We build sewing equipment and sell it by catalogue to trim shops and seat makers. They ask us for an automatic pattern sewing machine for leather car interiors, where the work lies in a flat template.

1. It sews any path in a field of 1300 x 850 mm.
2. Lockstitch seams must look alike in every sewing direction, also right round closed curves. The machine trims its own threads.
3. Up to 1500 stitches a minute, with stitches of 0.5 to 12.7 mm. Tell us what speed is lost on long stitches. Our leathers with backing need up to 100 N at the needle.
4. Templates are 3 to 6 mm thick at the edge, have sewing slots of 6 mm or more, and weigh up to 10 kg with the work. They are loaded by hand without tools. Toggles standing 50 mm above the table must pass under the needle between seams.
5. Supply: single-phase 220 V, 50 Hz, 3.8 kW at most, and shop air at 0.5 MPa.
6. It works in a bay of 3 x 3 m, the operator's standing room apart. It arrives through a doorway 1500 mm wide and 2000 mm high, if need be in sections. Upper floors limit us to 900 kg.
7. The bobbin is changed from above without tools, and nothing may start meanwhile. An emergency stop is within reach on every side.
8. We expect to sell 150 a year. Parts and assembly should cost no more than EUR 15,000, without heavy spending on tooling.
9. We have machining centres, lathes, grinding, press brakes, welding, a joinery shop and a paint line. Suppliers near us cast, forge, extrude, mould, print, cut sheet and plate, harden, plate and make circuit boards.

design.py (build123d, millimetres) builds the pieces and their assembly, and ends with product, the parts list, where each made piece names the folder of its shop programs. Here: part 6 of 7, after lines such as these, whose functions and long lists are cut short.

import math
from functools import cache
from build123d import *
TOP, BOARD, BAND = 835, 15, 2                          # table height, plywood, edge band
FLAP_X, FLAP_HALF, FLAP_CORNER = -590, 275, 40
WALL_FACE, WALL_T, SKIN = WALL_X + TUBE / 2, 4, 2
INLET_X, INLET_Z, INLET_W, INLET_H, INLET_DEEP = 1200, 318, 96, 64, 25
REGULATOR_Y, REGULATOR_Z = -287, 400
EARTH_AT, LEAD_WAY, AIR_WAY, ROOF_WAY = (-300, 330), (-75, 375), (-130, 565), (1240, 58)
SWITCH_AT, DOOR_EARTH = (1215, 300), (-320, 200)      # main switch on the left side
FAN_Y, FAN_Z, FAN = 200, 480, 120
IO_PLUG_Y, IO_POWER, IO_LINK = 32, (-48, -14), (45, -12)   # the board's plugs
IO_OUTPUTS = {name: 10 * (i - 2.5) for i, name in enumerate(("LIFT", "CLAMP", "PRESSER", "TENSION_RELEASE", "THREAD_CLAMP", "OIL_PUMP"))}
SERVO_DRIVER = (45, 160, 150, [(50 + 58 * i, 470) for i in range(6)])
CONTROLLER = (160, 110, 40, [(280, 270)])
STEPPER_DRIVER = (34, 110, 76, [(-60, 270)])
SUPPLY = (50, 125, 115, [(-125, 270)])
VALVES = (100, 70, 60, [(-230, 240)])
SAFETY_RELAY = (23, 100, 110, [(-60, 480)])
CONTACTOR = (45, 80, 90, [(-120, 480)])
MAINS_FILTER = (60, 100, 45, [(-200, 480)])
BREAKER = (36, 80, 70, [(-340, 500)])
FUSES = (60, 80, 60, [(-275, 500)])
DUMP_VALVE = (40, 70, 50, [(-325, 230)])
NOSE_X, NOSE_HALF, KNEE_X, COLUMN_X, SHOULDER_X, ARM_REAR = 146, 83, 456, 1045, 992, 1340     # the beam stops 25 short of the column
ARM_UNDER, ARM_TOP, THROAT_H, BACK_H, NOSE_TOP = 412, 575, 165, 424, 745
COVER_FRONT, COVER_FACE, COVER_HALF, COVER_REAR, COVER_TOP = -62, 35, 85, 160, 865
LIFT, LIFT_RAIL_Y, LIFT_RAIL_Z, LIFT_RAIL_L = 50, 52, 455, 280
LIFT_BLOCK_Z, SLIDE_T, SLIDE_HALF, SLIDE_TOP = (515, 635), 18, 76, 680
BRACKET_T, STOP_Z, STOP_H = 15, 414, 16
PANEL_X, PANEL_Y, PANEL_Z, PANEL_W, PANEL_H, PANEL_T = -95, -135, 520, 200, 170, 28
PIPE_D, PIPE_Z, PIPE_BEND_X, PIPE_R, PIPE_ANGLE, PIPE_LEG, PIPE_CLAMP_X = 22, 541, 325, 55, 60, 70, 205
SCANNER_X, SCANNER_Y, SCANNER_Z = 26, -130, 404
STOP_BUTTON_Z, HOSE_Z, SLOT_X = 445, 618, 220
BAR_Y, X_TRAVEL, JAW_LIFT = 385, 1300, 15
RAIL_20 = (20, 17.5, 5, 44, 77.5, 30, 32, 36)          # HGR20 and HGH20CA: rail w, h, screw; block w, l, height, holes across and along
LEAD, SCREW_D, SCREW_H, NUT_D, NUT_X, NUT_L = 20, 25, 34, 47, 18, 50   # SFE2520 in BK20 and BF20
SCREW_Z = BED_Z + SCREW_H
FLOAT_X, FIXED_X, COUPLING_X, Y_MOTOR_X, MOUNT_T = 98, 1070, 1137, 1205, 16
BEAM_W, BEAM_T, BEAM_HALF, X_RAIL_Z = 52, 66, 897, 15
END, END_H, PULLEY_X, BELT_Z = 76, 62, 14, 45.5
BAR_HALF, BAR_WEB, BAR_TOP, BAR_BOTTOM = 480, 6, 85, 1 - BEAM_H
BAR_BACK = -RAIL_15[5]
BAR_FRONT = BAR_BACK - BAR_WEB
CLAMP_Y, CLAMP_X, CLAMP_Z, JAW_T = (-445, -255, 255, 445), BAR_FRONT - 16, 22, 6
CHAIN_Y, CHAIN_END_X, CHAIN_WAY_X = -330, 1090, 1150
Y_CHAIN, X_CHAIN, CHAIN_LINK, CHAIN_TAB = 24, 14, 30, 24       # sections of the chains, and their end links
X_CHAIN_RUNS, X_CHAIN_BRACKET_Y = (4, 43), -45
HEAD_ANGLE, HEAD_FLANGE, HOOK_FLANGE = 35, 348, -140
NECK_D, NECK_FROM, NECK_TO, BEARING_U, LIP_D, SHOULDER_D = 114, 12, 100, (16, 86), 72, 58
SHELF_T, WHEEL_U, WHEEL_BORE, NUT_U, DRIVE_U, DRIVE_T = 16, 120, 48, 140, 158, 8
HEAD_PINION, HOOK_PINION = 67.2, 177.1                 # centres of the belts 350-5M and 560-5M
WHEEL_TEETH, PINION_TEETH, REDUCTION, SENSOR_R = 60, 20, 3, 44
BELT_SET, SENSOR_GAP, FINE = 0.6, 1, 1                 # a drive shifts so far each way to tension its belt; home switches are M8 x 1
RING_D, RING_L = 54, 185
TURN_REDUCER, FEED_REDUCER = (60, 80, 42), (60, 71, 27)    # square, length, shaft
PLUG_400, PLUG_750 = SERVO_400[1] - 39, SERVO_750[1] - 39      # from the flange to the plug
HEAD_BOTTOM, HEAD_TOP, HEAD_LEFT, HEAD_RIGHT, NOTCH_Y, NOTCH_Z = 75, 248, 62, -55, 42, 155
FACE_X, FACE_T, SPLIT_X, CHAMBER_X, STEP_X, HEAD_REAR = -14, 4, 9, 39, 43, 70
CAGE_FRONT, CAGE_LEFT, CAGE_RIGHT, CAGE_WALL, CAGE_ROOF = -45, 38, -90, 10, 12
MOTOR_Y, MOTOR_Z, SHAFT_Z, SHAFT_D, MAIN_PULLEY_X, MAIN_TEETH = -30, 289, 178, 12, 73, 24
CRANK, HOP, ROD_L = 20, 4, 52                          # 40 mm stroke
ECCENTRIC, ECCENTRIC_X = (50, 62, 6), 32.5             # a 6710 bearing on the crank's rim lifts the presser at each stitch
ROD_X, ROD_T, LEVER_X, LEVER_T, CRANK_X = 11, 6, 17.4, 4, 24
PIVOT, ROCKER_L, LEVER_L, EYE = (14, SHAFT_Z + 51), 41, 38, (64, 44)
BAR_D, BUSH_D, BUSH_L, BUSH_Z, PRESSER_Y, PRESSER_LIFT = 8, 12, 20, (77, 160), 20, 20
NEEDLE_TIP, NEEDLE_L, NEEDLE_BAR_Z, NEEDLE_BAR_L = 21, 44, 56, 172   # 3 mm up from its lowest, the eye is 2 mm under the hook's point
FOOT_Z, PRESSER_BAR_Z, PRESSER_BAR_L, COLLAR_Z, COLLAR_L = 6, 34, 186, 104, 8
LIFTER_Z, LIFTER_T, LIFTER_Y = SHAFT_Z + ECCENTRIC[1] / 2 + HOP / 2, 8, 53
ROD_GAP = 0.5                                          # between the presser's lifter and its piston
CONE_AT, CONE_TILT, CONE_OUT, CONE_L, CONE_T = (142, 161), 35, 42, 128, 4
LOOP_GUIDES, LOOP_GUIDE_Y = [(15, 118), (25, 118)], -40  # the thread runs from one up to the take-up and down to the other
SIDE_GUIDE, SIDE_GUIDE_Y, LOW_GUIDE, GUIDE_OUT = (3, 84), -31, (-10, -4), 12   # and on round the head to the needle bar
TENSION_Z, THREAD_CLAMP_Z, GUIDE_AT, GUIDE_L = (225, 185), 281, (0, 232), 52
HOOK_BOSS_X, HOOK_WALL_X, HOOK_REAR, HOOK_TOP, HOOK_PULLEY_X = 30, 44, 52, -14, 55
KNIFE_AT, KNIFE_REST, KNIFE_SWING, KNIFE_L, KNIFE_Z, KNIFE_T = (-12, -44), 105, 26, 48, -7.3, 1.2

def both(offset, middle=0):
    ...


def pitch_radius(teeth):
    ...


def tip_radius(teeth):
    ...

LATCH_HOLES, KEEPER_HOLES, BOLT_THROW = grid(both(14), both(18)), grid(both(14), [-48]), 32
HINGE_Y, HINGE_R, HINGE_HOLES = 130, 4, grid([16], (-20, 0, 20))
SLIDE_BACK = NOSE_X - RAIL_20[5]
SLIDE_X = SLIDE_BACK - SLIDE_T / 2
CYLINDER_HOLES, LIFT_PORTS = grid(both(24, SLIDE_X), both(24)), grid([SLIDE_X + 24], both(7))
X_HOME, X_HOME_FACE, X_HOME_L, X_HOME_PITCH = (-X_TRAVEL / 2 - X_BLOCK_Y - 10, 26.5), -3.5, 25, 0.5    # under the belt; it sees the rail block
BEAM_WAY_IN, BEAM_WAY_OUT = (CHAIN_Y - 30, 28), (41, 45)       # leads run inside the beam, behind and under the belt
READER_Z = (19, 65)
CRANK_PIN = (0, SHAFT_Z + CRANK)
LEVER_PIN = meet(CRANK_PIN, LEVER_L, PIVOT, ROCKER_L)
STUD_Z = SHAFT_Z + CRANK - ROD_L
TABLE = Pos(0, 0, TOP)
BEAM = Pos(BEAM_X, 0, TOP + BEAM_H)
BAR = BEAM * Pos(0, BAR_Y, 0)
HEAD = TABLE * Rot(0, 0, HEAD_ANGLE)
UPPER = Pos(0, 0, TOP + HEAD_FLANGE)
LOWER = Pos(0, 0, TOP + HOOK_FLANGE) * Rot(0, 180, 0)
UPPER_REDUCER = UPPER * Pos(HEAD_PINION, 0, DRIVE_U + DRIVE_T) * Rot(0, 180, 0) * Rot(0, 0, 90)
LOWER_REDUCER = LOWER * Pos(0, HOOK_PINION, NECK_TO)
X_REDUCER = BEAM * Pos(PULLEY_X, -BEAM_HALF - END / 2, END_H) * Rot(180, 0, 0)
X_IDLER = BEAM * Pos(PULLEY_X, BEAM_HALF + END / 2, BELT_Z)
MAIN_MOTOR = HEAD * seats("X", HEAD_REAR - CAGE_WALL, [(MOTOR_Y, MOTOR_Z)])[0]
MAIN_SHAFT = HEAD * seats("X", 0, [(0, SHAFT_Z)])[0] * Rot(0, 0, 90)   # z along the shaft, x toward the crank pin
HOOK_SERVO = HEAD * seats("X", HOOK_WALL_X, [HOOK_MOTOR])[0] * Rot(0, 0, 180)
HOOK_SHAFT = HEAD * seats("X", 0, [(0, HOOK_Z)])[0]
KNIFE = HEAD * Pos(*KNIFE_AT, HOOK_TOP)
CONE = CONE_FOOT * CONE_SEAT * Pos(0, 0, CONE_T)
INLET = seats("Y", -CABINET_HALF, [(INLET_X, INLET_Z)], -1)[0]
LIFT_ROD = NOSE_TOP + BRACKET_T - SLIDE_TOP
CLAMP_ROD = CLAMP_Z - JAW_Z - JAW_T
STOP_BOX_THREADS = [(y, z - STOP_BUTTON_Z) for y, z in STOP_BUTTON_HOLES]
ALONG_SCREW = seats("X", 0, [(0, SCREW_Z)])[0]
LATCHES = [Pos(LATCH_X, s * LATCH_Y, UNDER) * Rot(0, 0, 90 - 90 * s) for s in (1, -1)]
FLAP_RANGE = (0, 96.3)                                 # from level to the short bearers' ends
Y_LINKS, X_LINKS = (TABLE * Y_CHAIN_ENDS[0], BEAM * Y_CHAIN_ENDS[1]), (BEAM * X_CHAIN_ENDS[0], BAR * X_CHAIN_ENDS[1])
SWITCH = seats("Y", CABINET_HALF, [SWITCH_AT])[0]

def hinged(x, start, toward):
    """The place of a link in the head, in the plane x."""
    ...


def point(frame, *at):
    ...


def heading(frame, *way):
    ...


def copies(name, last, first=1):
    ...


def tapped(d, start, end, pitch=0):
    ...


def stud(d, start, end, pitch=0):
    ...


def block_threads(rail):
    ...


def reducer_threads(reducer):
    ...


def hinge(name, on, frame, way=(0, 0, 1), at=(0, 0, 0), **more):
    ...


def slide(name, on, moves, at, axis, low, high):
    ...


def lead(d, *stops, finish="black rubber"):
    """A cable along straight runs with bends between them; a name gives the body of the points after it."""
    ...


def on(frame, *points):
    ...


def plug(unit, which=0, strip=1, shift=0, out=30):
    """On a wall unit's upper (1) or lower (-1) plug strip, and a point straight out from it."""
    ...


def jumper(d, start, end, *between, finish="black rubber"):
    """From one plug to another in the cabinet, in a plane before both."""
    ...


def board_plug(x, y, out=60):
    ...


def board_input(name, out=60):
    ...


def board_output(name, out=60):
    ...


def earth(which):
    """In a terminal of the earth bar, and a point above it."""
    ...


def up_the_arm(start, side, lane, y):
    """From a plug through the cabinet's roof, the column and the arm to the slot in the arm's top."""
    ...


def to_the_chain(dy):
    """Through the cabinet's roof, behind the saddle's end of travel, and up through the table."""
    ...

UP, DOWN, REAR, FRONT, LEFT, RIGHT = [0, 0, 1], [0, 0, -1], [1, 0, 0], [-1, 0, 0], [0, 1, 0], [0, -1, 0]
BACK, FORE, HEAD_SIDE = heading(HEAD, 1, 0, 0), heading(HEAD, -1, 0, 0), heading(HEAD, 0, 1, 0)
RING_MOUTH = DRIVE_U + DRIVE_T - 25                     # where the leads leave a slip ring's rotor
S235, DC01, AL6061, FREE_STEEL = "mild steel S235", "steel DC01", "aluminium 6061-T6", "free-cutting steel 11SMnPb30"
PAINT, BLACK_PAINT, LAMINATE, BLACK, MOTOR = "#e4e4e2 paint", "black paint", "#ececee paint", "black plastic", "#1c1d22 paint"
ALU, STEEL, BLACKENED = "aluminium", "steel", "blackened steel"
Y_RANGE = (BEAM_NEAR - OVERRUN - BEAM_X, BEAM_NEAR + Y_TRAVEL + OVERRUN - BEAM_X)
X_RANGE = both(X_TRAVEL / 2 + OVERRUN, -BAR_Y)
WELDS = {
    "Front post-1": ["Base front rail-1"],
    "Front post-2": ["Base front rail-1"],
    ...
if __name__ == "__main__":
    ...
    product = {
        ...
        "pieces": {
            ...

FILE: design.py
            "X rotor": {"bought": "AC servo motor 400 W 220 V, 1.27 N m, 3000 rpm, 60 flange, absolute encoder", "finish": STEEL, "material": "steel"},
            "X motor screw": {"bought": "ISO4762 M4x16"},
            "Idler housing": {"folder": "idler_housing", "material": AL6061, "finish": ALU},
            "X idler": {"bought": "toothed idler HTD 5M, 20 teeth, with ball bearings", "finish": ALU, "material": "aluminium"},
            "Idler bearing sleeve": {"bought": "toothed idler HTD 5M, 20 teeth, with ball bearings", "finish": STEEL, "material": "steel"},
            "Idler screw": {"bought": "ISO4762 M8x45"},
            "End screw": {"bought": "ISO4762 M6x80"},
            "Belt plate": {"folder": "belt_plate", "material": S235, "finish": BLACKENED},
            "X belt": {"bought": "open toothed belt HTD 5M-15, steel cord, 3830 long", "finish": "black rubber", "material": "rubber"},
            "Belt block": {"folder": "belt_block", "material": AL6061, "finish": ALU},
            "Tension block": {"folder": "tension_block", "material": AL6061, "finish": ALU},
            "Belt clamp screw": {"bought": "ISO4762 M3x16"},
            "Belt tension screw": {"bought": "ISO4762 M5x80"},
            "Clamp bar": {"folder": "clamp_bar", "material": "aluminium 6063-T6", "finish": ALU},
            "Bar screw": {"bought": "ISO4762 M4x10"},
            "Belt block screw": {"bought": "ISO4762 M5x16"},
            "Tension block screw": {"bought": "ISO4762 M5x20"},
            "Clamp lip": {"folder": "clamp_lip", "material": "stainless steel 304", "finish": "stainless steel"},
            "Lip screw": {"bought": "ISO7380 M4x6"},
            "Template wedge": {"folder": "template_wedge", "material": "steel C45", "finish": BLACKENED},
            "Wedge screw": {"bought": "ISO10642 M4x10"},
            "Template pin": {"bought": "locating pin 6 m6 with a taper nose, hardened", "finish": STEEL, "material": "steel"},
            "Clamp jaw": {"folder": "clamp_jaw", "material": AL6061, "finish": ALU},
            "Clamp cylinder": {"bought": "compact air cylinder, double-acting, bore 20, stroke 15, 0.45 MPa", "finish": ALU, "material": "aluminium", "grams": 120},
            "Clamp piston": {"bought": "compact air cylinder, double-acting, bore 20, stroke 15, 0.45 MPa", "finish": "chrome", "material": "steel", "grams": 35, "threads": [tapped(5, (0, 0, -CLAMP_ROD), (0, 0, 12 - CLAMP_ROD))]},
            "Jaw screw": {"bought": "ISO10642 M5x16"},
            "Clamp cylinder screw": {"bought": "ISO4762 M4x30"},
            "Tag reader": {"bought": "RFID tag reader 24 V 1 W", "finish": "white plastic", "material": "ABS", "grams": 35},
            "Reader screw": {"bought": "ISO4762 M4x16"},
            "X chain bracket": {"folder": "x_chain_bracket", "material": DC01, "finish": BLACK_PAINT},
            "X chain screw": {"bought": "ISO7380 M4x8"},
            "Y chain bracket": {"folder": "y_chain_bracket", "material": DC01, "finish": PAINT},
            "Y chain screw with thread lock": {"bought": "ISO7380 M5x8"},
            "Y chain end": {"bought": "end link of an energy chain, 20 x 20 inside, R75, 1150 long", "finish": BLACK, "material": "PA6"},
            "X chain end": {"bought": "end link of an energy chain, 10 x 10 inside, R18, 1050 long", "finish": BLACK, "material": "PA6"},
            "Chain end screw": {"bought": "ISO7380 M3x5"},
            "Lift rail": {"bought": "HGR20 profile rail, 280 long", "finish": STEEL, "material": "steel", "grams": 620},
            "Lift rail screw": {"bought": "ISO4762 M5x20"},
            "Lift block": {"bought": "HGH20CA rail block with wipers, preloaded", "finish": STEEL, "material": "steel", "grams": 300, "threads": block_threads(RAIL_20)},
            "Lift slide": {"folder": "lift_slide", "material": AL6061, "finish": ALU},
            "Lift block screw": {"bought": "ISO4762 M5x16"},
            "Stop block": {"folder": "stop_block", "material": S235, "finish": BLACKENED},
            "Stop nut": {"bought": "ISO4035 M8"},
            "Stop bolt": {"bought": "ISO4017 M8x25"},
            "Stop block screw": {"bought": "ISO4762 M6x60"},
            "Cylinder bracket": {"folder": "cylinder_bracket", "material": AL6061, "finish": ALU},
            "Cylinder bracket screw": {"bought": "ISO4762 M8x30"},
            "Lift cylinder": {"bought": "compact air cylinder, double-acting, bore 50, stroke 55, 0.45 MPa, with two reed switches", "finish": ALU, "material": "aluminium", "grams": 600},
            "Lift piston": {"bought": "compact air cylinder, double-acting, bore 50, stroke 55, 0.45 MPa, with two reed switches", "finish": "chrome", "material": "steel", "grams": 260, "threads": [stud(10, (0, 0, -LIFT_ROD), (0, 0, -LIFT_ROD - 15))]},
            "Lift cylinder screw": {"bought": "ISO4762 M6x90"},
            "Head shelf": {"folder": "head_shelf", "material": AL6061, "finish": ALU},
            "Drive plate": {"folder": "drive_plate", "material": AL6061, "finish": ALU, "threads": [tapped(8, (0, -SENSOR_R, DRIVE_U + DRIVE_T), (0, -SENSOR_R, DRIVE_U), FINE)]},
            "Head turn reducer": {"bought": "planetary reducer 3:1, size 60, 16 N m", "finish": ALU, "material": "aluminium", "grams": 900, "threads": reducer_threads(TURN_REDUCER)},
            "Head turn reducer input": {"bought": "planetary reducer 3:1, size 60, 16 N m", "finish": STEEL, "material": "steel", "grams": 90},
            "Head turn reducer output": {"bought": "planetary reducer 3:1, size 60, 16 N m", "finish": STEEL, "material": "steel"},
            "Head reducer screw": {"bought": "ISO4762 M5x16"},
            "Head turn pinion": {"bought": "toothed pulley HTD 5M, 20 teeth, bore 14", "finish": ALU, "material": "aluminium", "threads": [tapped(4, (-tip_radius(PINION_TEETH), 0, 21 / 2), (-14 / 2, 0, 21 / 2))]},
            "Head turn pinion set screw": {"bought": "ISO4026 M4x5"},
            "Head turn belt": {"bought": "toothed belt 350-5M-15", "finish": "black rubber", "material": "rubber"},
            "Head turn motor": {"bought": "AC servo motor 400 W 220 V, 1.27 N m, 3000 rpm, 60 flange, absolute encoder", "finish": MOTOR, "material": "aluminium", "grams": 1100},
            "Head turn rotor": {"bought": "AC servo motor 400 W 220 V, 1.27 N m, 3000 rpm, 60 flange, absolute encoder", "finish": STEEL, "material": "steel"},
            "Head turn motor screw": {"bought": "ISO4762 M4x16"},
            "Shelf screw": {"bought": "ISO4762 M8x30"},
            "Shelf dowel": {"bought": "ISO2338 6x30"},
            "Gusset": {"folder": "gusset", "material": AL6061, "finish": ALU},
            "Motor cage": {"folder": "motor_cage", "material": AL6061, "finish": PAINT},
            "Main motor": {"bought": "AC servo motor 750 W 220 V, 2.4 N m, 3000 rpm, 80 flange, absolute encoder", "finish": MOTOR, "material": "aluminium", "grams": 2500},
            "Main rotor": {"bought": "AC servo motor 750 W 220 V, 2.4 N m, 3000 rpm, 80 flange, absolute encoder", "finish": STEEL, "material": "steel"},
            "Main motor screw": {"bought": "ISO4762 M5x18"},
            "Main motor nut": {"bought": "ISO4032 M5"},
            "Head housing": {"folder": "head_housing", "material": AL6061, "finish": PAINT},
            "Main bearing outer ring": {"bought": "BEARING 6001"},
            "Main bearing inner ring": {"bought": "BEARING 6001"},
            "Main sleeve": {"folder": "main_sleeve", "material": AL6061, "finish": ALU},
            "Main shaft": {"folder": "main_shaft", "material": "alloy steel 42CrMo4", "finish": STEEL},
            "Main key": {"bought": "parallel key DIN 6885 4 x 4 x 10", "finish": STEEL, "material": "steel"},
            "Crank": {"folder": "crank", "material": "alloy steel 42CrMo4", "finish": STEEL},
            "Eccentric inner ring": {"bought": "thin ball bearing 6710 2RS, 50 x 62 x 6", "finish": STEEL, "material": "steel", "grams": 14},
            "Eccentric outer ring": {"bought": "thin ball bearing 6710 2RS, 50 x 62 x 6", "finish": STEEL, "material": "steel", "grams": 22},
            "Take-up lever": {"folder": "take_up_lever", "material": "alloy steel 42CrMo4", "finish": STEEL},
            "Needle rod": {"folder": "needle_rod", "material": "steel C45", "finish": BLACKENED},
            "Link bearing": {"bought": "needle roller bearing HK0606, greased", "finish": STEEL, "material": "steel", "grams": 2},
            "Crank pin": {"folder": "crank_pin", "material": "case-hardening steel 16MnCr5", "finish": STEEL},
            "Rocker": {"folder": "rocker", "material": "steel C45", "finish": BLACKENED},
            "Rocker pin": {"folder": "rocker_pin", "material": "case-hardening steel 16MnCr5", "finish": STEEL},
            "Head dowel": {"bought": "ISO2338 4x20"},
            "Bar frame": {"folder": "bar_frame", "material": AL6061, "finish": PAINT},
            "Bar bush": {"bought": "sintered bronze bush ISO 2795, 8 x 12 x 20, oil-filled", "finish": "bronze", "material": "bronze"},
            "Oil felt": {"bought": "felt washer 8 x 15 x 1.5, oiled", "finish": "white felt", "material": "felt"},
            "Bar frame screw": {"bought": "ISO4762 M4x20"},
            "Needle stud": {"folder": "needle_stud", "material": "case-hardening steel 16MnCr5", "finish": STEEL},
            "Needle bar": {"folder": "needle_bar", "material": "hardened shaft steel", "finish": STEEL},
            "Stud set screw": {"bought": "ISO4026 M5x6"},
            "Needle": {"bought": "sewing needle DPx17, size 21", "finish": "chrome", "material": "steel"},
            "Needle set screw": {"bought": "ISO4026 M3x3"},
            "Needle bar guide": {"bought": "thread guide for an 8 mm needle bar", "finish": "chrome", "material": "steel"},
            "Presser lifter": {"folder": "presser_lifter", "material": "steel C45", "finish": BLACKENED},
            "Spring collar": {"folder": "spring_collar", "material": FREE_STEEL, "finish": BLACKENED},
            "Presser spring": {"folder": "presser_spring", "material": "spring steel", "finish": STEEL},
            "Presser bar": {"folder": "presser_bar", "material": "hardened shaft steel", "finish": STEEL},
            "Presser foot": {"folder": "presser_foot", "material": "steel C45", "finish": "nickel"},
            "Finger guard": {"folder": "finger_guard", "material": DC01, "finish": BLACKENED},
            "Finger guard screw": {"bought": "ISO7380 M3x6"},
            "Presser set screw": {"bought": "ISO4026 M4x5"},
            "Presser cylinder": {"bought": "pen air cylinder, single-acting, bore 16, stroke 20, 0.45 MPa", "finish": MOTOR, "material": "aluminium", "grams": 30, "threads": [stud(10, (0, 0, 0), (0, 0, 10), FINE)]},
            "Presser piston": {"bought": "pen air cylinder, single-acting, bore 16, stroke 20, 0.45 MPa", "finish": "chrome", "material": "steel"},
            "Face plate": {"folder": "face_plate", "material": S235, "finish": PAINT},
            "Face screw": {"bought": "ISO7380 M3x10"},
            "Face plug": {"bought": "rubber plug 11", "finish": "black rubber", "material": "rubber"},
            "Side cover": {"folder": "side_cover", "material": DC01, "finish": PAINT},
            "Side cover screw": {"bought": "ISO7380 M3x6"},
            "Cage screw": {"bought": "ISO4762 M5x20"},
            "Cage dowel": {"bought": "ISO2338 4x20"},
            "Main spacer": {"folder": "main_spacer", "material": FREE_STEEL, "finish": BLACKENED},
            "Main pulley": {"bought": "toothed pulley HTD 5M, 24 teeth, bore 12", "finish": ALU, "material": "aluminium", "threads": [tapped(4, (-tip_radius(MAIN_TEETH), 0, 21 / 2), (-SHAFT_D / 2, 0, 21 / 2))]},
            "Main pulley set screw": {"bought": "ISO4026 M4x5"},
            "Main motor pulley": {"bought": "toothed pulley HTD 5M, 24 teeth, bore 19", "finish": ALU, "material": "aluminium", "threads": [tapped(4, (-tip_radius(MAIN_TEETH), 0, 21 / 2), (-19 / 2, 0, 21 / 2))]},
            "Main motor pulley set screw": {"bought": "ISO4026 M4x5"},
            "Main belt": {"bought": "toothed belt 350-5M-15", "finish": "black rubber", "material": "rubber"},
            "Belt guard": {"folder": "belt_guard", "material": "PA12", "finish": BLACK},
            "Thread tensioner": {"bought": "thread tension assembly with check spring and release solenoid 24 V 2 W, M6", "finish": "chrome", "material": "steel", "grams": 40, "threads": [stud(6, (0, 0, 0), (0, 0, -8))]},
            "Thread clamp": {"bought": "solenoid thread clamp with break sensor, 24 V 4 W", "finish": "chrome", "material": "steel", "grams": 45, "threads": [stud(6, (0, 0, 0), (0, 0, -8))]},
            "Thread guide": {"bought": "thread guide eye M4", "finish": "chrome", "material": "steel", "threads": [stud(4, (0, 0, 0), (0, 0, -4))]},
            "Loop guide": {"bought": "short thread guide eye M4", "finish": "chrome", "material": "steel", "threads": [stud(4, (0, 0, 0), (0, 0, -10))]},
            "Lever guard": {"folder": "lever_guard", "material": "PA12", "finish": "white plastic"},
            "Lever guard screw": {"bought": "ISO7380 M3x8"},
            "Cone bracket": {"folder": "cone_bracket", "material": "stainless steel 304", "finish": "stainless steel"},
            "Cone bracket screw": {"bought": "ISO7380 M4x8"},
            "Cone pin": {"folder": "cone_pin", "material": AL6061, "finish": ALU},
            "Cone sleeve": {"bought": "foam sleeve for a 10 mm spool pin", "finish": "grey foam", "material": "foam"},
            "Thread cone": {"bought": "cone of bonded nylon thread, 250 g", "finish": "#a81c3c plastic", "material": "PA6", "grams": 250},
            "Cone screw with thread lock": {"bought": "ISO7380 M5x12"},
            "Top cover": {"folder": "top_cover", "material": DC01, "finish": PAINT},
            "Cover lid": {"folder": "cover_lid", "material": DC01, "finish": PAINT},
            "Scanner bracket": {"folder": "scanner_bracket", "material": DC01, "finish": BLACK_PAINT},
            "Scanner bracket screw": {"bought": "ISO7380 M4x10"},
            "Stop box": {"bought": "emergency stop button in a box, 2 NC contacts", "finish": "grey plastic", "material": "PC", "grams": 50, "threads": [tapped(3, (x, y, 0), (x, y, 8)) for x, y in STOP_BOX_THREADS]},
            "Stop button": {"bought": "emergency stop button in a box, 2 NC contacts", "finish": "red plastic", "material": "PC", "grams": 15},
            "Stop box screw": {"bought": "ISO7380 M3x8"},
            "Cover screw": {"bought": "ISO7380 M4x8"},
            "Cover cap": {"bought": "rubber blanking cap 80", "finish": "#55575a rubber", "material": "rubber"},
            "Code scanner": {"bought": "template code scanner 24 V 2 W", "finish": BLACK, "material": "aluminium", "grams": 210, "threads": [tapped(3, (x, 0, 0), (x, 0, 8)) for x in both(18)]},
            "Scanner screw": {"bought": "ISO7380 M3x8"},
            "Pipe saddle": {"folder": "pipe_saddle", "material": AL6061, "finish": ALU},
            "Pipe saddle screw": {"bought": "ISO4762 M6x35"},
            "Panel pipe": {"folder": "panel_pipe", "material": "stainless steel 304", "finish": "chrome"},
            "Pipe cap": {"folder": "pipe_cap", "material": AL6061, "finish": ALU},
            "Pipe clamp screw": {"bought": "ISO4762 M6x30"},
            "Touch panel": {"bought": "7-inch touch panel with four keys, USB and a metal tube socket, 24 V 8 W", "finish": "#c9d1d8 plastic", "material": "ABS", "grams": 750, "threads": [tapped(6, (0, PIPE_Z - PANEL_Z + 19, -17), (0, PIPE_Z - PANEL_Z + 11, -17))]},
            "Screen": {"bought": "7-inch touch panel with four keys, USB and a metal tube socket, 24 V 8 W", "finish": "#cfeaf2 plastic", "material": "glass", "grams": 80},
            "Clamp key": {"bought": "7-inch touch panel with four keys, USB and a metal tube socket, 24 V 8 W", "finish": "#d9a020 plastic", "material": "PC", "grams": 4},
            "Menu key": {"bought": "7-inch touch panel with four keys, USB and a metal tube socket, 24 V 8 W", "finish": "#30384a plastic", "material": "PC", "grams": 4},
            "Start key": {"bought": "7-inch touch panel with four keys, USB and a metal tube socket, 24 V 8 W", "finish": "#1f8a7a plastic", "material": "PC", "grams": 4},
            "Panel set screw": {"bought": "ISO4026 M6x8"},
        },
        "bodies": {
            "frame": ["Base front rail-1"],
            "beam": [*copies("Y block", 4), "Ball nut-1", "Nut block-1", *copies("Nut screw", 4), "Saddle-1", *copies("Saddle screw", 16),
                *copies("Nut block screw", 4), *copies("Riser dowel", 4), *copies("Riser", 2), *copies("Riser cap", 2), "Beam-1", *copies("Beam screw", 4), "X rail-1",
                *copies("X rail screw", 29), *copies("X buffer", 2), "X home switch-1", "Drive housing-1", "X reducer-1", *copies("X reducer screw", 4),
                "X motor-1", *copies("X motor screw", 4), "Idler housing-1", "Idler bearing sleeve-1", "Idler screw-1", *copies("End screw", 6), "X belt-1",
                "Y chain bracket-1", *copies("Y chain screw with thread lock", 2), "Y chain end-2", "X chain end-1", *copies("Chain end screw", 6, 3)],
            "Y screw": ["Y rotor-1", "Coupling-1", "Ball screw-1", "Floating bearing ring-1", "Fixed bearing ring-1"],
            "hook base": [*copies("Spindle bearing inner ring", 2), "Spindle-1", "Wheel spacer-1", "Spindle key-1", "Spindle wheel-1",
                "Spindle nut with thread lock-1", "Home flag screw-1", "Slip ring rotor-1", "Spindle set screw-1", "Hook housing-1",
                *copies("Hook bearing outer ring", 2), "Hook sleeve-1", "Hook base-1", *copies("Hook housing screw", 3), *copies("Flange screw", 4),
                "Hook motor-1", *copies("Hook motor screw", 4), "Hook belt-1", "Hook guard-1", *copies("Guard screw", 2), "Hook basket-1", "Bobbin case-1",
                "Bobbin-1", "Plate carrier-1", "Knife motor-1", *copies("Knife motor screw", 4), "Basket finger-1", *copies("Finger screw", 2),
                *copies("Carrier screw", 4), "Needle plate-1", "Fixed knife-1", *copies("Fixed knife screw", 2), *copies("Needle plate screw", 2),
                *copies("Hook motor nut", 4), "Spindle cap-1", "Oil fitting-1", "Oil tray-1", "Tray felt-1", *copies("Tray screw", 2)],
            "hook turn rotor": ["Hook turn reducer input-1", "Hook turn rotor-1"],
            "hook turn pinion": ["Hook turn reducer output-1", "Hook turn pinion-1", "Hook turn pinion set screw-1"],
            "hook": [*copies("Hook bearing inner ring", 2), "Hook shaft-1", "Hook spacer-1", "Hook pulley-1", "Hook pulley set screw-1", "Hook-1",
                "Hook set screw-1"],
            "hook rotor": ["Hook rotor-1", "Hook motor pulley-1", "Hook motor pulley set screw-1"],
            "knife": ["Knife rotor-1", "Moving knife-1", "Knife set screw-1"],
            "flap": ["Flap-1", "Flap band-1", *copies("Hinge leaf", 2), *copies("Flap keeper", 2), *copies("Latch screw", 24, 15), *copies("Flap stop", 2), *copies("Stop screw", 4)],
            "left bolt": ["Flap bolt-1"],
            "right bolt": ["Flap bolt-2"],
            "clamp bar": [*copies("Thick washer", 2), *copies("X block", 2), *copies("Belt plate", 2), "Belt block-1", "Tension block-1",
                *copies("Belt clamp screw", 8), "Belt tension screw-1", "Clamp bar-1", *copies("Bar screw", 8), *copies("Belt block screw", 2),
                *copies("Tension block screw", 2), *copies("Clamp cylinder", 4), *copies("Clamp cylinder screw", 8),
                "Tag reader-1", *copies("Reader screw", 2), "X chain bracket-1", *copies("X chain screw", 2), "X chain end-2", *copies("Chain end screw", 8, 7),
                "Clamp lip-1", *copies("Lip screw", 6), "Template wedge-1", *copies("Wedge screw", 2)],
            "X rotor": ["X reducer input-1", "X rotor-1"],
            "X pinion": ["X reducer output-1", "X pulley-1", "X pulley set screw-1"],
            "X idler": ["X idler-1"],
            "jaw": ["Clamp jaw-1", *copies("Clamp piston", 4), *copies("Jaw screw", 4), *copies("Template pin", 2)],
            "slide": ["Switch nut-3", "Spindle housing-2", *copies("Spindle bearing outer ring", 4, 3), "Spindle sleeve-2", *copies("Housing screw", 12, 7),
                *copies("Pillar", 7, 4), *copies("Pillar screw", 7, 4), "Slip ring-2", *copies("Slip ring screw", 8, 5), "Turn home switch-2",
                *copies("Lift block", 4), "Lift slide-1", *copies("Lift block screw", 16), "Lift piston-1", "Head shelf-1", "Drive plate-1",
                "Head turn reducer-1", *copies("Head reducer screw", 4), "Head turn belt-1", "Head turn motor-1", *copies("Head turn motor screw", 4),
                *copies("Shelf screw", 4), *copies("Shelf dowel", 2), *copies("Gusset", 2), *copies("Bracket screw", 16, 9)],
            "head": [*copies("Spindle bearing inner ring", 4, 3), "Spindle-2", "Wheel spacer-2", "Spindle key-2", "Spindle wheel-2",
                "Spindle nut with thread lock-2", "Home flag screw-2", "Slip ring rotor-2", "Spindle set screw-2", *copies("Flange screw", 8, 5),
                *copies("Guard screw", 4, 3), "Motor cage-1", "Main motor-1", *copies("Main motor screw", 4), "Head housing-1",
                *copies("Main bearing outer ring", 2), "Main sleeve-1", "Rocker pin-1", *copies("Head dowel", 2), "Bar frame-1", *copies("Bar bush", 4),
                *copies("Bar frame screw", 4), "Presser spring-1", "Presser cylinder-1", "Face plate-1", *copies("Face screw", 4), *copies("Face plug", 2),
                "Side cover-1", *copies("Side cover screw", 2), *copies("Cage screw", 4), "Main belt-1", "Belt guard-1", *copies("Thread tensioner", 2),
                "Thread clamp-1", "Thread guide-1", *copies("Loop guide", 4), "Cone bracket-1", *copies("Cone bracket screw", 2), "Cone pin-1",
                "Thread cone-1", "Cone screw with thread lock-1", "Cone sleeve-1", *copies("Main motor nut", 4), *copies("Cage dowel", 2), *copies("Oil felt", 2),
                "Lever guard-1", *copies("Lever guard screw", 2)],
            "head turn rotor": ["Head turn reducer input-1", "Head turn rotor-1"],
            "head turn pinion": ["Head turn reducer output-1", "Head turn pinion-1", "Head turn pinion set screw-1"],
            "main rotor": ["Main rotor-1", "Main motor pulley-1", "Main motor pulley set screw-1"],
            "main shaft": [*copies("Main bearing inner ring", 2), "Main shaft-1", *copies("Main key", 2), "Crank-1", "Eccentric inner ring-1", "Crank pin-1",
                "Main spacer-1", "Main pulley-1", "Main pulley set screw-1"],
            "eccentric ring": ["Eccentric outer ring-1"],
            "take-up lever": ["Take-up lever-1", "Rocker pin-2", "Link bearing-5"],
            "needle rod": ["Needle rod-1", *copies("Link bearing", 2)],
            "rocker": ["Rocker-1", *copies("Link bearing", 4, 3)],
            "needle bar": ["Needle stud-1", "Needle bar-1", "Stud set screw-1", "Needle-1", "Needle set screw-1", "Needle bar guide-1"],
            "presser": ["Presser lifter-1", "Spring collar-1", "Presser bar-1", "Presser foot-1", *copies("Presser set screw", 3), "Finger guard-1", "Finger guard screw-1"],
            "presser piston": ["Presser piston-1"],
        },
        # The eccentric's inner ring and the hook sleeve sit in retaining compound, and every screw of head, hook base and beam in thread lock.
        # Main and hook shaft are a light push in their bearings, and screen and keys come built into the touch panel
        "joins": [[a, b, "weld"] for a, others in WELDS.items() for b in others] + [
            ["Coupling-1", "Y rotor-1", "clamp"], ["Coupling-1", "Ball screw-1", "clamp"], ["Floating bearing ring-1", "Ball screw-1", "press"],
            ["Fixed bearing ring-1", "Ball screw-1", "press"], ["Riser dowel-1", "Saddle-1", "press"], ["Riser dowel-2", "Saddle-1", "press"],
            ["Riser dowel-3", "Saddle-1", "press"], ["Riser dowel-4", "Saddle-1", "press"],
            ["Spindle bearing outer ring-1", "Spindle housing-1", "press"], ["Spindle bearing inner ring-1", "Spindle-1", "press"],
            ["Spindle bearing outer ring-2", "Spindle housing-1", "press"], ["Spindle bearing inner ring-2", "Spindle-1", "press"],
            ["Hook bearing outer ring-1", "Hook housing-1", "press"], ["Hook bearing inner ring-1", "Hook shaft-1", "press"],
            ["Hook bearing outer ring-2", "Hook housing-1", "press"], ["Hook bearing inner ring-2", "Hook shaft-1", "press"],
            ["Arm dowel-1", "Bed-1", "press"], ["Arm dowel-2", "Bed-1", "press"], ["Cable bushing-1", "Cabinet wall-1", "press"],
            ["Cable bushing-2", "Cabinet wall-1", "press"], ["Cable bushing-3", "Cabinet roof-1", "press"],
            ["Cable bushing-4", "Cabinet roof-1", "press"], ["Cable bushing-5", "Cabinet roof-1", "press"], ["Switch knob-1", "Main switch-1", "press"],
            ["Front band-1", "Front panel-1", "glue"], ["Front band-2", "Front panel-1", "glue"], ["Wing band-1", "Left wing-1", "glue"],
            ["Wing band-2", "Right wing-1", "glue"], ["Rear band-1", "Centre panel-1", "glue"], ["Rear band-2", "Centre panel-1", "glue"],
            ["Flap band-1", "Flap-1", "glue"], ["Hatch-1", "Centre panel-1", "rests"], ["Template pin-1", "Clamp jaw-1", "press"],
            ["Template pin-2", "Clamp jaw-1", "press"], ["Spindle bearing outer ring-3", "Spindle housing-2", "press"],
            ["Spindle bearing inner ring-3", "Spindle-2", "press"], ["Spindle bearing outer ring-4", "Spindle housing-2", "press"],
            ["Spindle bearing inner ring-4", "Spindle-2", "press"], ["Main bearing outer ring-1", "Head housing-1", "press"],
            ["Main bearing inner ring-1", "Main shaft-1", "press"], ["Main bearing outer ring-2", "Head housing-1", "press"],
            ["Main bearing inner ring-2", "Main shaft-1", "press"], ["Crank-1", "Main shaft-1", "press"], ["Eccentric inner ring-1", "Crank-1", "glue"],
            ["Link bearing-1", "Needle rod-1", "press"], ["Crank pin-1", "Crank-1", "press"], ["Rocker pin-1", "Head housing-1", "press"],
            ["Rocker pin-2", "Take-up lever-1", "press"], ["Head dowel-1", "Head housing-1", "press"], ["Head dowel-2", "Head housing-1", "press"],
            ["Bar bush-1", "Bar frame-1", "press"], ["Bar bush-2", "Bar frame-1", "press"], ["Bar bush-3", "Bar frame-1", "press"],
            ["Bar bush-4", "Bar frame-1", "press"], ["Face plug-1", "Face plate-1", "press"], ["Face plug-2", "Face plate-1", "press"],
            ["Thread cone-1", "Cone sleeve-1", "press"], ["Cover cap-1", "Cover lid-1", "press"], ["Panel pipe-1", "Pipe saddle-1", "clamp"],
            ["Panel pipe-1", "Pipe cap-1", "clamp"], ["Screen-1", "Touch panel-1", "glue"], ["Clamp key-1", "Touch panel-1", "press"],
            ["Menu key-1", "Touch panel-1", "press"], ["Menu key-2", "Touch panel-1", "press"], ["Start key-1", "Touch panel-1", "press"],
            ["Cone sleeve-1", "Cone pin-1", "press"], ["Link bearing-2", "Needle rod-1", "press"], ["Link bearing-5", "Take-up lever-1", "press"],
            ["Needle bar guide-1", "Needle bar-1", "press"], ["Spindle cap-1", "Hook base-1", "press"], ["Hook sleeve-1", "Hook housing-1", "glue"],
            ["Bobbin case-1", "Hook basket-1", "snap"], ["Tray felt-1", "Oil tray-1", "rests"],
            *[join for i in (1, 2) for join in ([f"Link bearing-{i + 2}", "Rocker-1", "press"], [f"Hook plate dowel-{i}", f"Hook pad-{i}", "press"],
                                                [f"Shelf dowel-{i}", "Lift slide-1", "press"], [f"Cage dowel-{i}", "Motor cage-1", "press"], [f"Oil felt-{i}", "Bar frame-1", "glue"])],
        ],

        "joints": [
            slide("Y feed", "frame", "beam", point(BEAM, 0, 0, 0), REAR, *Y_RANGE),
            hinge("Y screw", "frame", ALONG_SCREW, at=(0, 0, FIXED_X)),
            slide("X feed", "beam", "clamp bar", point(BAR, BAR_BACK, 0, X_RAIL_Z), LEFT, *X_RANGE),
            hinge("X pinion", "beam", X_REDUCER),
            hinge("X rotor", "beam", X_REDUCER, at=(0, 0, -FEED_REDUCER[1])),
            hinge("X idler", "beam", X_IDLER),
            slide("template clamp", "clamp bar", "jaw", point(BAR, CLAMP_X, 0, CLAMP_Z), DOWN, 0, JAW_LIFT),
            slide("head lift", "frame", "slide", point(TABLE, SLIDE_BACK, 0, LIFT_BLOCK_Z[0]), UP, 0, LIFT),
            {**hinge("head turn", "slide", UPPER, at=(0, 0, NECK_TO / 2)), "moves": "head"},
            hinge("head turn pinion", "slide", UPPER_REDUCER),
            hinge("head turn rotor", "slide", UPPER_REDUCER, at=(0, 0, -TURN_REDUCER[1])),
            hinge("main shaft", "head", MAIN_SHAFT, at=(0, 0, CHAMBER_X + 15)),
            hinge("main rotor", "head", MAIN_MOTOR),
            hinge("eccentric ring", "main shaft", MAIN_SHAFT, at=(HOP / 2, 0, ECCENTRIC_X + ECCENTRIC[2] / 2)),
            hinge("needle rod", "main shaft", HEAD, (1, 0, 0), (ROD_X + ROD_T / 2, *CRANK_PIN)),
            slide("needle bar", "head", "needle bar", point(HEAD, 0, 0, STUD_Z), DOWN, 0, 2 * CRANK),
            hinge("take-up lever", "main shaft", HEAD, (1, 0, 0), (LEVER_X + LEVER_T / 2, *CRANK_PIN)),
            hinge("rocker", "head", HEAD, (1, 0, 0), (ROD_X + ROD_T / 2, *PIVOT)),
            slide("presser", "head", "presser", point(HEAD, 0, PRESSER_Y, COLLAR_Z), UP, -HOP, PRESSER_LIFT - HOP - ROD_GAP),
            slide("presser lift", "head", "presser piston", point(HEAD, 0, LIFTER_Y, NOTCH_Z), UP, 0, PRESSER_LIFT),
            {**hinge("hook turn", "frame", LOWER, (0, 0, -1), (0, 0, NECK_TO / 2)), "moves": "hook base"},
            hinge("hook turn pinion", "frame", LOWER_REDUCER),
            hinge("hook turn rotor", "frame", LOWER_REDUCER, at=(0, 0, -TURN_REDUCER[1])),
            hinge("hook", "hook base", HOOK_SHAFT, at=(0, 0, HOOK_BOSS_X + 10)),
            hinge("hook rotor", "hook base", HOOK_SERVO),
            hinge("knife", "hook base", KNIFE, (0, 0, -1), range=[0, KNIFE_SWING]),
            # the flap drops to let the operator reach the needle
            slide("left bolt", "frame", "left bolt", point(LATCHES[0], 0, 0, -8), LEFT, 0, BOLT_THROW),
            slide("right bolt", "frame", "right bolt", point(LATCHES[1], 0, 0, -8), RIGHT, 0, BOLT_THROW),
            hinge("flap", "frame", TABLE, RIGHT, (FLAP_X, 0, -BOARD - HINGE_R), range=FLAP_RANGE,
                  after={"left bolt": BOLT_THROW, "right bolt": BOLT_THROW}, holds_by=["Flap bolt-1", "Flap keeper-1"]),
        ],
        "stops": [
            {"joint": "Y feed", "at": Y_RANGE[0], "between": ["Saddle-1", "Y buffer-1"]},
            {"joint": "Y feed", "at": Y_RANGE[1], "between": ["Saddle-1", "Y buffer-3"]},
            {"joint": "X feed", "at": X_RANGE[0], "between": ["X block-1", "X buffer-1"]},
            {"joint": "X feed", "at": X_RANGE[1], "between": ["X block-2", "X buffer-2"]},
            {"joint": "template clamp", "at": 0, "between": ["Clamp piston-1", "Clamp cylinder-1"]},
            {"joint": "template clamp", "at": JAW_LIFT, "between": ["Clamp piston-1", "Clamp cylinder-1"]},
            {"joint": "head lift", "at": 0, "between": ["Head shelf-1", "Stop bolt-1"]},
            {"joint": "head lift", "at": LIFT, "between": ["Lift piston-1", "Lift cylinder-1"]},
            {"joint": "presser lift", "at": 0, "between": ["Presser piston-1", "Presser cylinder-1"]},
            {"joint": "presser lift", "at": PRESSER_LIFT, "between": ["Presser piston-1", "Presser cylinder-1"]},
            *[{"joint": joint, "at": at, "between": [f"Flap bolt-{i}", f"Flap latch-{i}"]} for i, joint in enumerate(("left bolt", "right bolt"), 1) for at in (0, BOLT_THROW)],
            {"joint": "flap", "at": FLAP_RANGE[0], "between": ["Flap stop-1", "Front panel-1"]},
            {"joint": "flap", "at": FLAP_RANGE[1], "between": ["Flap-1", "Short bearer-1"]},
        ],
        "loops": [
            {"between": ["needle rod", "needle bar"], "at": point(HEAD, ROD_X + ROD_T / 2, 0, STUD_Z), "axis": BACK},
            {"between": ["take-up lever", "rocker"], "at": point(HEAD, ROD_X + ROD_T / 2, *LEVER_PIN), "axis": BACK},
        ],
        # Hook and needle, and the two turns, have a motor each; the controller keeps them in step, 2:1 and 1:1.
        "couples": [
            {"follows": "Y screw", "drive": "Y feed", "ratio": -360 / LEAD, "between": ["Ball screw-1", "Ball nut-1"], "unit": True},
            {"follows": "X pinion", "drive": "X feed", "ratio": math.degrees(1 / pitch_radius(PINION_TEETH)), "between": ["X pulley-1", "Belt block-1"], "belt": "X belt-1"},
            {"follows": "X idler", "drive": "X pinion", "between": ["X idler-1", "X pulley-1"], "belt": "X belt-1"},
            {"follows": "X rotor", "drive": "X pinion", "ratio": REDUCTION, "between": ["X reducer input-1", "X reducer output-1"], "unit": True},
            {"follows": "head turn pinion", "drive": "head turn", "between": ["Head turn pinion-1", "Spindle wheel-2"], "belt": "Head turn belt-1"},
            {"follows": "head turn rotor", "drive": "head turn pinion", "ratio": REDUCTION, "between": ["Head turn reducer input-1", "Head turn reducer output-1"], "unit": True},
            {"follows": "hook turn pinion", "drive": "hook turn", "between": ["Hook turn pinion-1", "Spindle wheel-1"], "belt": "Hook turn belt-1"},
            {"follows": "hook turn rotor", "drive": "hook turn pinion", "ratio": REDUCTION, "between": ["Hook turn reducer input-1", "Hook turn reducer output-1"], "unit": True},
            {"follows": "main rotor", "drive": "main shaft", "between": ["Main motor pulley-1", "Main pulley-1"], "belt": "Main belt-1"},
            {"follows": "hook rotor", "drive": "hook", "between": ["Hook motor pulley-1", "Hook pulley-1"], "belt": "Hook belt-1"},
        ],
        "followers": [{"joint": "presser", "between": ["Presser lifter-1", "Eccentric outer ring-1", "Presser piston-1"], "toward": -1}],
        "springs": [{"copy": "Presser spring-1", "from": ["presser", point(HEAD, 0, PRESSER_Y, COLLAR_Z + COLLAR_L)], "to": ["head", point(HEAD, 0, PRESSER_Y, BUSH_Z[1])]}],
        "bends": [["Fixed knife-1", "Moving knife-1"]],
        # The feeds step while the needle is up, and the controller slows the needle for long stitches: with the full payload
        # their rated force gives 1.3 mm at 1500 stitches a minute, 3 mm at 1000 and 12.7 mm at 490.
        "drives": [
            {"joint": "Y feed", "by": ["Y motor-1", "Y rotor-1"], "rated": 670, "peak": 2000, "speed": 500},
            {"joint": "X feed", "by": ["X motor-1", "X rotor-1"], "rated": 215, "peak": 640, "speed": 500},
            {"joint": "template clamp", "by": ["Clamp cylinder-1", "Clamp piston-1"], "rated": 500, "peak": 560, "speed": 100},      # four cylinders together
            {"joint": "head lift", "by": ["Lift cylinder-1", "Lift piston-1"], "rated": 710, "peak": 790, "speed": 50},
            {"joint": "head turn", "by": ["Head turn motor-1", "Head turn rotor-1"], "rated": 10.5, "peak": 31, "speed": 600},
            {"joint": "main shaft", "by": ["Main motor-1", "Main rotor-1"], "rated": 2.3, "peak": 7, "speed": 9000},
            {"joint": "presser lift", "by": ["Presser cylinder-1", "Presser piston-1"], "rated": 80, "peak": 90, "speed": 200},
            {"joint": "hook turn", "by": ["Hook turn motor-1", "Hook turn rotor-1"], "rated": 10.5, "peak": 31, "speed": 600},
            {"joint": "hook", "by": ["Hook motor-1", "Hook rotor-1"], "rated": 0.6, "peak": 1.8, "speed": 18000},
            {"joint": "knife", "by": ["Knife motor-1", "Knife rotor-1"], "rated": 1.05, "peak": 1.6, "speed": 300},      # after the gearhead of 10:1; 23 N at the edge
        ],
        # Rails. 220 V, 17 A, in 2.5 mm2: mains cord, main switch, 20 A breaker, filter, contactor and fuse block; from there a branch of
        # 1.5 mm2 with a 10 A fuse to each of six servo drivers (4.5 A, 13 A peak). The power supply has a 4 A fuse, ahead of the contactor.
        # 24 V, 10 A: power supply, for controller, safety relay, IO board, valves, fan, panel, scanner and sensors; through the safety relay,
        # for stepper driver and dump valve. Air, 0.45 MPa: regulator, dump valve and valve island, for lift, template clamp and presser.
        # Drivers 1 to 6: Y, head turn, needle (upper slip ring), hook turn, hook (lower slip ring) and X (Y chain). Each motor has one hybrid cable,
        # 4 x 1.5 mm2 with its earth, and an encoder pair. Knife, thread clamp, tension release, presser air and hook oil pass the slip rings too.
        # Mains cord, door, X drive and the drivers' branches have a terminal each on the earth bar, in 2.5 mm2; wall and door are bare under the washers.
        # The IO board reads home, reed, pressure and thread switches, and drives valves, tension release, thread clamp and oil pump.
        # The stop buttons at the head and the table's edges lie in series on both channels of the safety relay, which drops contactor and STO,
        # cuts the knife's driver and vents the air; the check valves then hold lift and clamp where they are.
        # The hatch's switch lies in the same two channels, so that nothing turns while a hand changes the bobbin.
        "cables": [
            # mains and cabinet
            lead(10, "frame", (1650, -300, 5), (1450, -380, 5), (1385, -440, 215), (1300, -462, 300), (INLET_X + 15, -475, INLET_Z), *on(INLET, (-16, 0, 5), (-16, 0, -85)),
                 (1295, -330, 300), (1295, 320, 300), *on(SWITCH, (0, 0, -110), (0, 0, -55)), finish="grey rubber"),
            lead(9, "frame", *on(SWITCH, (14, 0, -55), (14, 0, -95)), (1315, 330, 320), (1315, -340, 340), (1290, -340, 480), plug(BREAKER, 0, -1)[0]),
            lead(4, "frame", (ARM_REAR - 8, *DOOR_EARTH), (1290, *DOOR_EARTH), (1230, -310, 360), *earth(1)[::-1], finish="#7fae2c plastic"),
            lead(4, "frame", *on(INLET, (-16, 0, -40), (-16, 0, -70)), (1160, -335, 360), *earth(0)[::-1], finish="#7fae2c plastic"),
            lead(4, "frame", *earth(3), (1208, -280, 405), *plug(FUSES, 0, -1, -22)[::-1], finish="#7fae2c plastic"),
            jumper(9, plug(BREAKER), plug(MAINS_FILTER)),
            jumper(9, plug(MAINS_FILTER, 0, -1, 12), plug(CONTACTOR, 0, -1)),
            jumper(9, plug(MAINS_FILTER, 0, -1, -12, 100), plug(FUSES, 0, 1, -15)),
            jumper(6, plug(FUSES, 0, 1, 0), plug(SUPPLY)),
            jumper(9, plug(CONTACTOR, out=45), plug(FUSES, 0, 1, 15)),
            *[jumper(7, plug(FUSES, 0, -1, 20 - 7 * i), plug(SERVO_DRIVER, i, -1, -12), (0, -220 - 7 * i, 395 - 8 * i), (0, SERVO_DRIVER[3][i][0] + 5, 395 - 8 * i)) for i in range(6)],
            jumper(4, plug(SAFETY_RELAY, 0, -1), plug(CONTACTOR, 0, -1, 12, 45)),
            jumper(4, plug(SAFETY_RELAY, 0, 1, 5), plug(SERVO_DRIVER, 0, 1, -12, 18)),
            *[jumper(4, plug(SERVO_DRIVER, i, 1, -16, 18), plug(SERVO_DRIVER, i + 1, 1, -12, 18)) for i in range(5)],
            jumper(4, plug(CONTROLLER, 0, 1, 8), plug(SAFETY_RELAY, 0, 1, -5, 60), (0, 250, 355), (0, -30, 355)),
            jumper(4, plug(SAFETY_RELAY, 0, -1, -5), plug(STEPPER_DRIVER, 0, -1)),
            jumper(4, plug(SAFETY_RELAY, 0, -1, -3, 45), plug(DUMP_VALVE, 0, -1, -8), (0, -170, 325)),
            jumper(4, plug(SUPPLY, 0, 1, 12), plug(SAFETY_RELAY, 0, -1, 5)),
            jumper(5, plug(SUPPLY, 0, -1), plug(CONTROLLER, 0, -1), (0, -100, 205), (0, 250, 205)),
            jumper(5, plug(SUPPLY, 0, -1, -12), board_plug(*IO_POWER), (0, -115, 215), (0, 40, 215)),
            jumper(5, plug(CONTROLLER, 0, 1, 50), plug(SERVO_DRIVER, 5, -1, 12)),
            jumper(5, plug(CONTROLLER, 0, 1, -50), board_plug(*IO_LINK)),
            *[jumper(3, board_output(name), plug(VALVES, 0, -1, 30 - 20 * i), (1270, 60, 198 - 4 * i), (0, -170, 198 - 4 * i)) for i, name in enumerate(list(IO_OUTPUTS)[:3])],
            jumper(3, board_input("AIR_OK"), plug(VALVES, 0, 1, 35), (1262, 100, 345), (0, -170, 345)),
            jumper(4, plug(CONTROLLER, 0, 1, -25), plug(STEPPER_DRIVER), (0, 200, 335), (0, -20, 335)),
            lead(3, "frame", *plug(CONTROLLER, 0, 1, 20, 168), (ARM_REAR - 15, FAN_Y + 30, FAN_Z - 100), (ARM_REAR - 15, FAN_Y + 30, FAN_Z - FAN / 2)),
            lead(8, "frame", (WALL_FACE - 28, REGULATOR_Y + 40, REGULATOR_Z), (WALL_FACE - 28, -190, REGULATOR_Z), (1050, -150, 500), (1050, *AIR_WAY), (1270, *AIR_WAY),
                 (1270, -250, 540), *plug(DUMP_VALVE, 0, 1, 0, 103)[::-1]),
            jumper(8, plug(DUMP_VALVE, 0, -1, 8), plug(VALVES, 0, -1, -35)),
            # Y motor; X motor, clamp air, home switch and tag reader through the two chains
            lead(8, "frame", *plug(SERVO_DRIVER, 0, 1, 12), (1297, 62, 572), (1228, 68, 572), (1228, 68, SCREW_Z), (Y_MOTOR_X + PLUG_750, 70, SCREW_Z), (Y_MOTOR_X + PLUG_750, 47, SCREW_Z)),
            lead(12, "frame", *plug(SERVO_DRIVER, 5, 1, 0, 40), (1307, 300, 380), (1270, -300, 380), *to_the_chain(0)),
            lead(3, "frame", *board_input("X_HOME", 120), (1252, 40, 360), (1255, -290, 365), *to_the_chain(8)),
            lead(4, "frame", *earth(2), (1255, CHAIN_Y + 12, 400), *to_the_chain(12), finish="#7fae2c plastic"),
            lead(4, "beam", *on(BEAM, (146, CHAIN_Y - 4, 134), (116, CHAIN_Y - 4, 122), (116, CHAIN_Y - 14, 22), (55, CHAIN_Y - 70, 22), (55, -860, 22), (64, -910, 50), (64, -910, 80), (PULLEY_X + END / 2, -910, 80)), finish="#7fae2c plastic"),
            *[lead(4, "frame", *plug(VALVES, 0, 1, y, 80), (1258, CHAIN_Y + dy, 330), *to_the_chain(dy)) for y, dy in ((-40, -8), (-20, -12))],
            {"d": Y_CHAIN, "finish": BLACK, "through": [["frame", point(Y_LINKS[0], CHAIN_LINK, 0, Y_CHAIN / 2), REAR], ["frame", point(TABLE, 1350, CHAIN_Y, 20), [1, 0, 0.06]],
                                                   ["frame", point(TABLE, 1495, CHAIN_Y, 100), UP], ["frame", point(TABLE, 1400, CHAIN_Y, 170), [-1, 0, 0.08]],
                                                   ["beam", point(BEAM, 440, CHAIN_Y, 169), FRONT], ["beam", point(Y_LINKS[1], CHAIN_LINK, 0, Y_CHAIN / 2), heading(Y_LINKS[1], -1, 0, 0)]]},
            lead(8, "beam", *on(BEAM, (146, CHAIN_Y, 134), (112, CHAIN_Y, 124), (112, CHAIN_Y - 10, 30), (58, CHAIN_Y - 70, 30), (58, -860, 30), (78, -935, 60), *[(x, -935, END_H + FEED_REDUCER[1] + PLUG_400) for x in (78, 51)])),
            lead(8, "beam", *on(BEAM, (146, CHAIN_Y + 4, 134), (100, CHAIN_Y, 120), (95, *BEAM_WAY_IN), (BEAM_WAY_OUT[0], *BEAM_WAY_IN), (BEAM_WAY_OUT[0], BEAM_WAY_IN[0] + 25, BEAM_WAY_IN[1]),
                                (*BEAM_WAY_OUT, 22), (*BEAM_WAY_OUT, BEAM_T + 18)), point(X_LINKS[0], 0, 0, X_CHAIN / 2)),
            {"d": X_CHAIN, "finish": BLACK, "through": [["beam", point(X_LINKS[0], CHAIN_LINK, 0, X_CHAIN / 2), RIGHT], ["beam", point(BEAM, X_CHAIN_RUNS[1], -320, BEAM_T + 8), RIGHT],
                                                        ["beam", point(BEAM, sum(X_CHAIN_RUNS) / 2, -340, BEAM_T + 8), FRONT], ["beam", point(BEAM, X_CHAIN_RUNS[0], -320, BEAM_T + 8), LEFT],
                                                        ["clamp bar", point(X_LINKS[1], CHAIN_LINK, 0, X_CHAIN / 2), LEFT]]},
            lead(3, "beam", *on(BEAM, (X_HOME_FACE + X_HOME_L, *X_HOME), (36, *X_HOME), (36, BEAM_WAY_IN[0] - 4, X_HOME[1]), (85, BEAM_WAY_IN[0] - 4, X_HOME[1]), (95, CHAIN_Y - 4, 124), (146, CHAIN_Y - 4, 138))),
            # two air lines, to close and to open, from tee to tee of the clamp cylinders under the bar's top flange
            *[lead(4, "clamp bar", point(X_LINKS[1], 0, port / 6, X_CHAIN / 2), *on(BAR, (X_CHAIN_RUNS[0], port / 4 - 12, BAR_TOP - 9), (-15, port / 4 - 12, BAR_TOP + 4), (BAR_FRONT - 13, port / 4 - 15, BAR_TOP + 4),
                   (BAR_FRONT - 13, -120, BAR_TOP - 6), (CLAMP_X + 8, CLAMP_Y[1] + port + 20, BAR_TOP - 8), (CLAMP_X + 8, CLAMP_Y[1] + port, CLAMP_Z + 52))) for port in both(12)],
            *[lead(4, "clamp bar", *on(BAR, (CLAMP_X + 8, a + port, CLAMP_Z + 52), (CLAMP_X + aside, a + port + 15, BAR_TOP - 8), (CLAMP_X + aside, b + port - 15, BAR_TOP - 8), (CLAMP_X + 8, b + port, CLAMP_Z + 52)))
              for a, b in zip(CLAMP_Y, CLAMP_Y[1:]) for port, aside in zip(both(12), (8, 13))],
            lead(3, "clamp bar", point(X_LINKS[1], 0, 0, X_CHAIN / 2), *on(BAR, (X_CHAIN_RUNS[0], 0, BAR_TOP - 9), (-12, 0, BAR_TOP + 4), (BAR_FRONT - 14, 0, BAR_TOP + 4), (BAR_FRONT - 14, 0, READER_Z[1]))),
            # through the arm
            lead(8, *up_the_arm(plug(SERVO_DRIVER, 1), 1, 10, 57), *on(TABLE, (SLOT_X + 10, 57, 780)), "slide", *on(TABLE, (HEAD_PINION, 66, 740), *[(HEAD_PINION, y, HEAD_FLANGE + DRIVE_U + DRIVE_T + TURN_REDUCER[1] + PLUG_400) for y in (66, 37)])),
            lead(12, *up_the_arm(plug(SERVO_DRIVER, 2), 1, -8, 42), *on(TABLE, (SLOT_X - 8, 42, 780), (70, 44, 790)), "slide", *on(TABLE, (0, 0, 770), (0, 0, HEAD_FLANGE + DRIVE_U + DRIVE_T + RING_L))),
            lead(3, *up_the_arm(board_input("HEAD_HOME"), -1, 0, 30), *on(TABLE, (SLOT_X, 30, 770), (180, -45, 775), (60, -50, 770)), "slide", *on(TABLE, (0, -SENSOR_R, 720), (0, -SENSOR_R, HEAD_FLANGE + NUT_U + 34 + SENSOR_GAP))),
            *[lead(d, *up_the_arm(start, 1, lane, 34), *on(TABLE, (SLOT_X + lane, 34, 785), (75, 36, 797)), "slide", *on(TABLE, (lane, 14, 770), (lane, 14, HEAD_FLANGE + DRIVE_U + DRIVE_T + RING_L)))
              for d, start, lane in ((3, board_input("THREAD"), 2), (3, board_output("THREAD_CLAMP"), 6), (3, board_output("TENSION_RELEASE"), 10), (4, plug(VALVES, 0, 1, 20), -3))],
            *[lead(3, *up_the_arm(board_input(name), 1, lane, 24), *on(TABLE, (SLOT_X + lane, 24, 772), (154, 18 + lane, 772), (154, 18 + lane, z), (SLIDE_X + 32, 18 + lane, z)))
              for name, lane, z in (("LIFT_UP", -2, NOSE_TOP + BRACKET_T + 70), ("LIFT_DOWN", 2, NOSE_TOP + BRACKET_T + 32))],
            *[lead(6, *up_the_arm(plug(VALVES, 0, 1, y), -1, y + 5, -48 + y), *on(TABLE, (SLOT_X + y + 5, -48 + y, HOSE_Z + 4), (185, y, HOSE_Z), (x, y, HOSE_Z), (x, y, NOSE_TOP + BRACKET_T))) for x, y in LIFT_PORTS],
            lead(7, *up_the_arm(plug(CONTROLLER), -1, -12, -58), *on(TABLE, (SLOT_X - 12, -58, 610), (175, -108, 600), (160, -108, PIPE_Z - 4), (-40, -108, PIPE_Z - 4), (PANEL_X, -100, PIPE_Z - 4))),
            lead(5, "frame", *on(TABLE, (SCANNER_X + 10, SCANNER_Y - 10, SCANNER_Z + 74), (SCANNER_X + 10, SCANNER_Y - 10, 500), (50, -114, 522), (0, -114, 526), (PANEL_X, -112, 520))),
            lead(4, "frame", *on(TABLE, (COVER_FRONT - 11, -25, STOP_BUTTON_Z), (COVER_FRONT - 11, -70, STOP_BUTTON_Z), (PANEL_X, -70, STOP_BUTTON_Z + 5))),
            # on the head
            lead(6, "head", *on(HEAD, (0, 3, HEAD_FLANGE + RING_MOUTH), (0, 4, 332), (0, 23, 310), (-21, 23, 300), (-21, 17, MOTOR_Z))),
            lead(3, "head", *on(HEAD, (-4, -5, HEAD_FLANGE + RING_MOUTH), (-4, -5, 333), (15, -52, 332), (20, -80, 312), (22, -100, 300), (36, -100, THREAD_CLAMP_Z))),
            lead(4, "head", *on(HEAD, (6, -1, HEAD_FLANGE + RING_MOUTH), (8, 2, 330), (15, 24, 310), (15, 60, 290), (15, 70, 240), (15, 68, 145), (22, LIFTER_Y, 125), (22, LIFTER_Y, 103), (4, LIFTER_Y, 103))),
            *[lead(2, "head", *on(HEAD, (-7, 0, HEAD_FLANGE + RING_MOUTH), (-7, 0, 333), (-12, -75, 332), (-24, -75, 244), (-24, HEAD_RIGHT - 4, z), (-13, HEAD_RIGHT - 3, z))) for z in TENSION_Z],
            lead(0.6, "head", *on(CONE, (0, 12, CONE_L - 5)), *on(HEAD, (FACE_X - FACE_T - GUIDE_L, *GUIDE_AT), (-55, CAGE_RIGHT - 8, 240), (46, CAGE_RIGHT - 20, THREAD_CLAMP_Z - 4), (2, CAGE_RIGHT - 4, 243),
                 (-3, HEAD_RIGHT - 9, TENSION_Z[0] + 4), (-3, HEAD_RIGHT - 9, TENSION_Z[1] - 5), *[(x, LOOP_GUIDE_Y - GUIDE_OUT, LOOP_GUIDES[0][1]) for x in both(3, LOOP_GUIDES[0][0])], (LEVER_X, HEAD_RIGHT - 5, 150)),
                 "take-up lever", *on(hinged(LEVER_X, CRANK_PIN, LEVER_PIN), (*EYE, -1.5), (*EYE, LEVER_T + 1.5)), "head", *on(HEAD, (LEVER_X + LEVER_T, HEAD_RIGHT - 5, 150),
                 *[(x, LOOP_GUIDE_Y - GUIDE_OUT, LOOP_GUIDES[1][1]) for x in both(3, LOOP_GUIDES[1][0])], *[(SIDE_GUIDE[0], SIDE_GUIDE_Y - GUIDE_OUT, z) for z in both(-2, SIDE_GUIDE[1])],
                 *[(LOW_GUIDE[0], y, HEAD_BOTTOM - GUIDE_OUT) for y in both(2.5, LOW_GUIDE[1])]),
                 "needle bar", *on(HEAD, (-6, 0, NEEDLE_BAR_Z - 1.5), (-1.4, 0, NEEDLE_BAR_Z - 1.5), (-1, 0, NEEDLE_TIP + 5)), finish="#a81c3c plastic"),
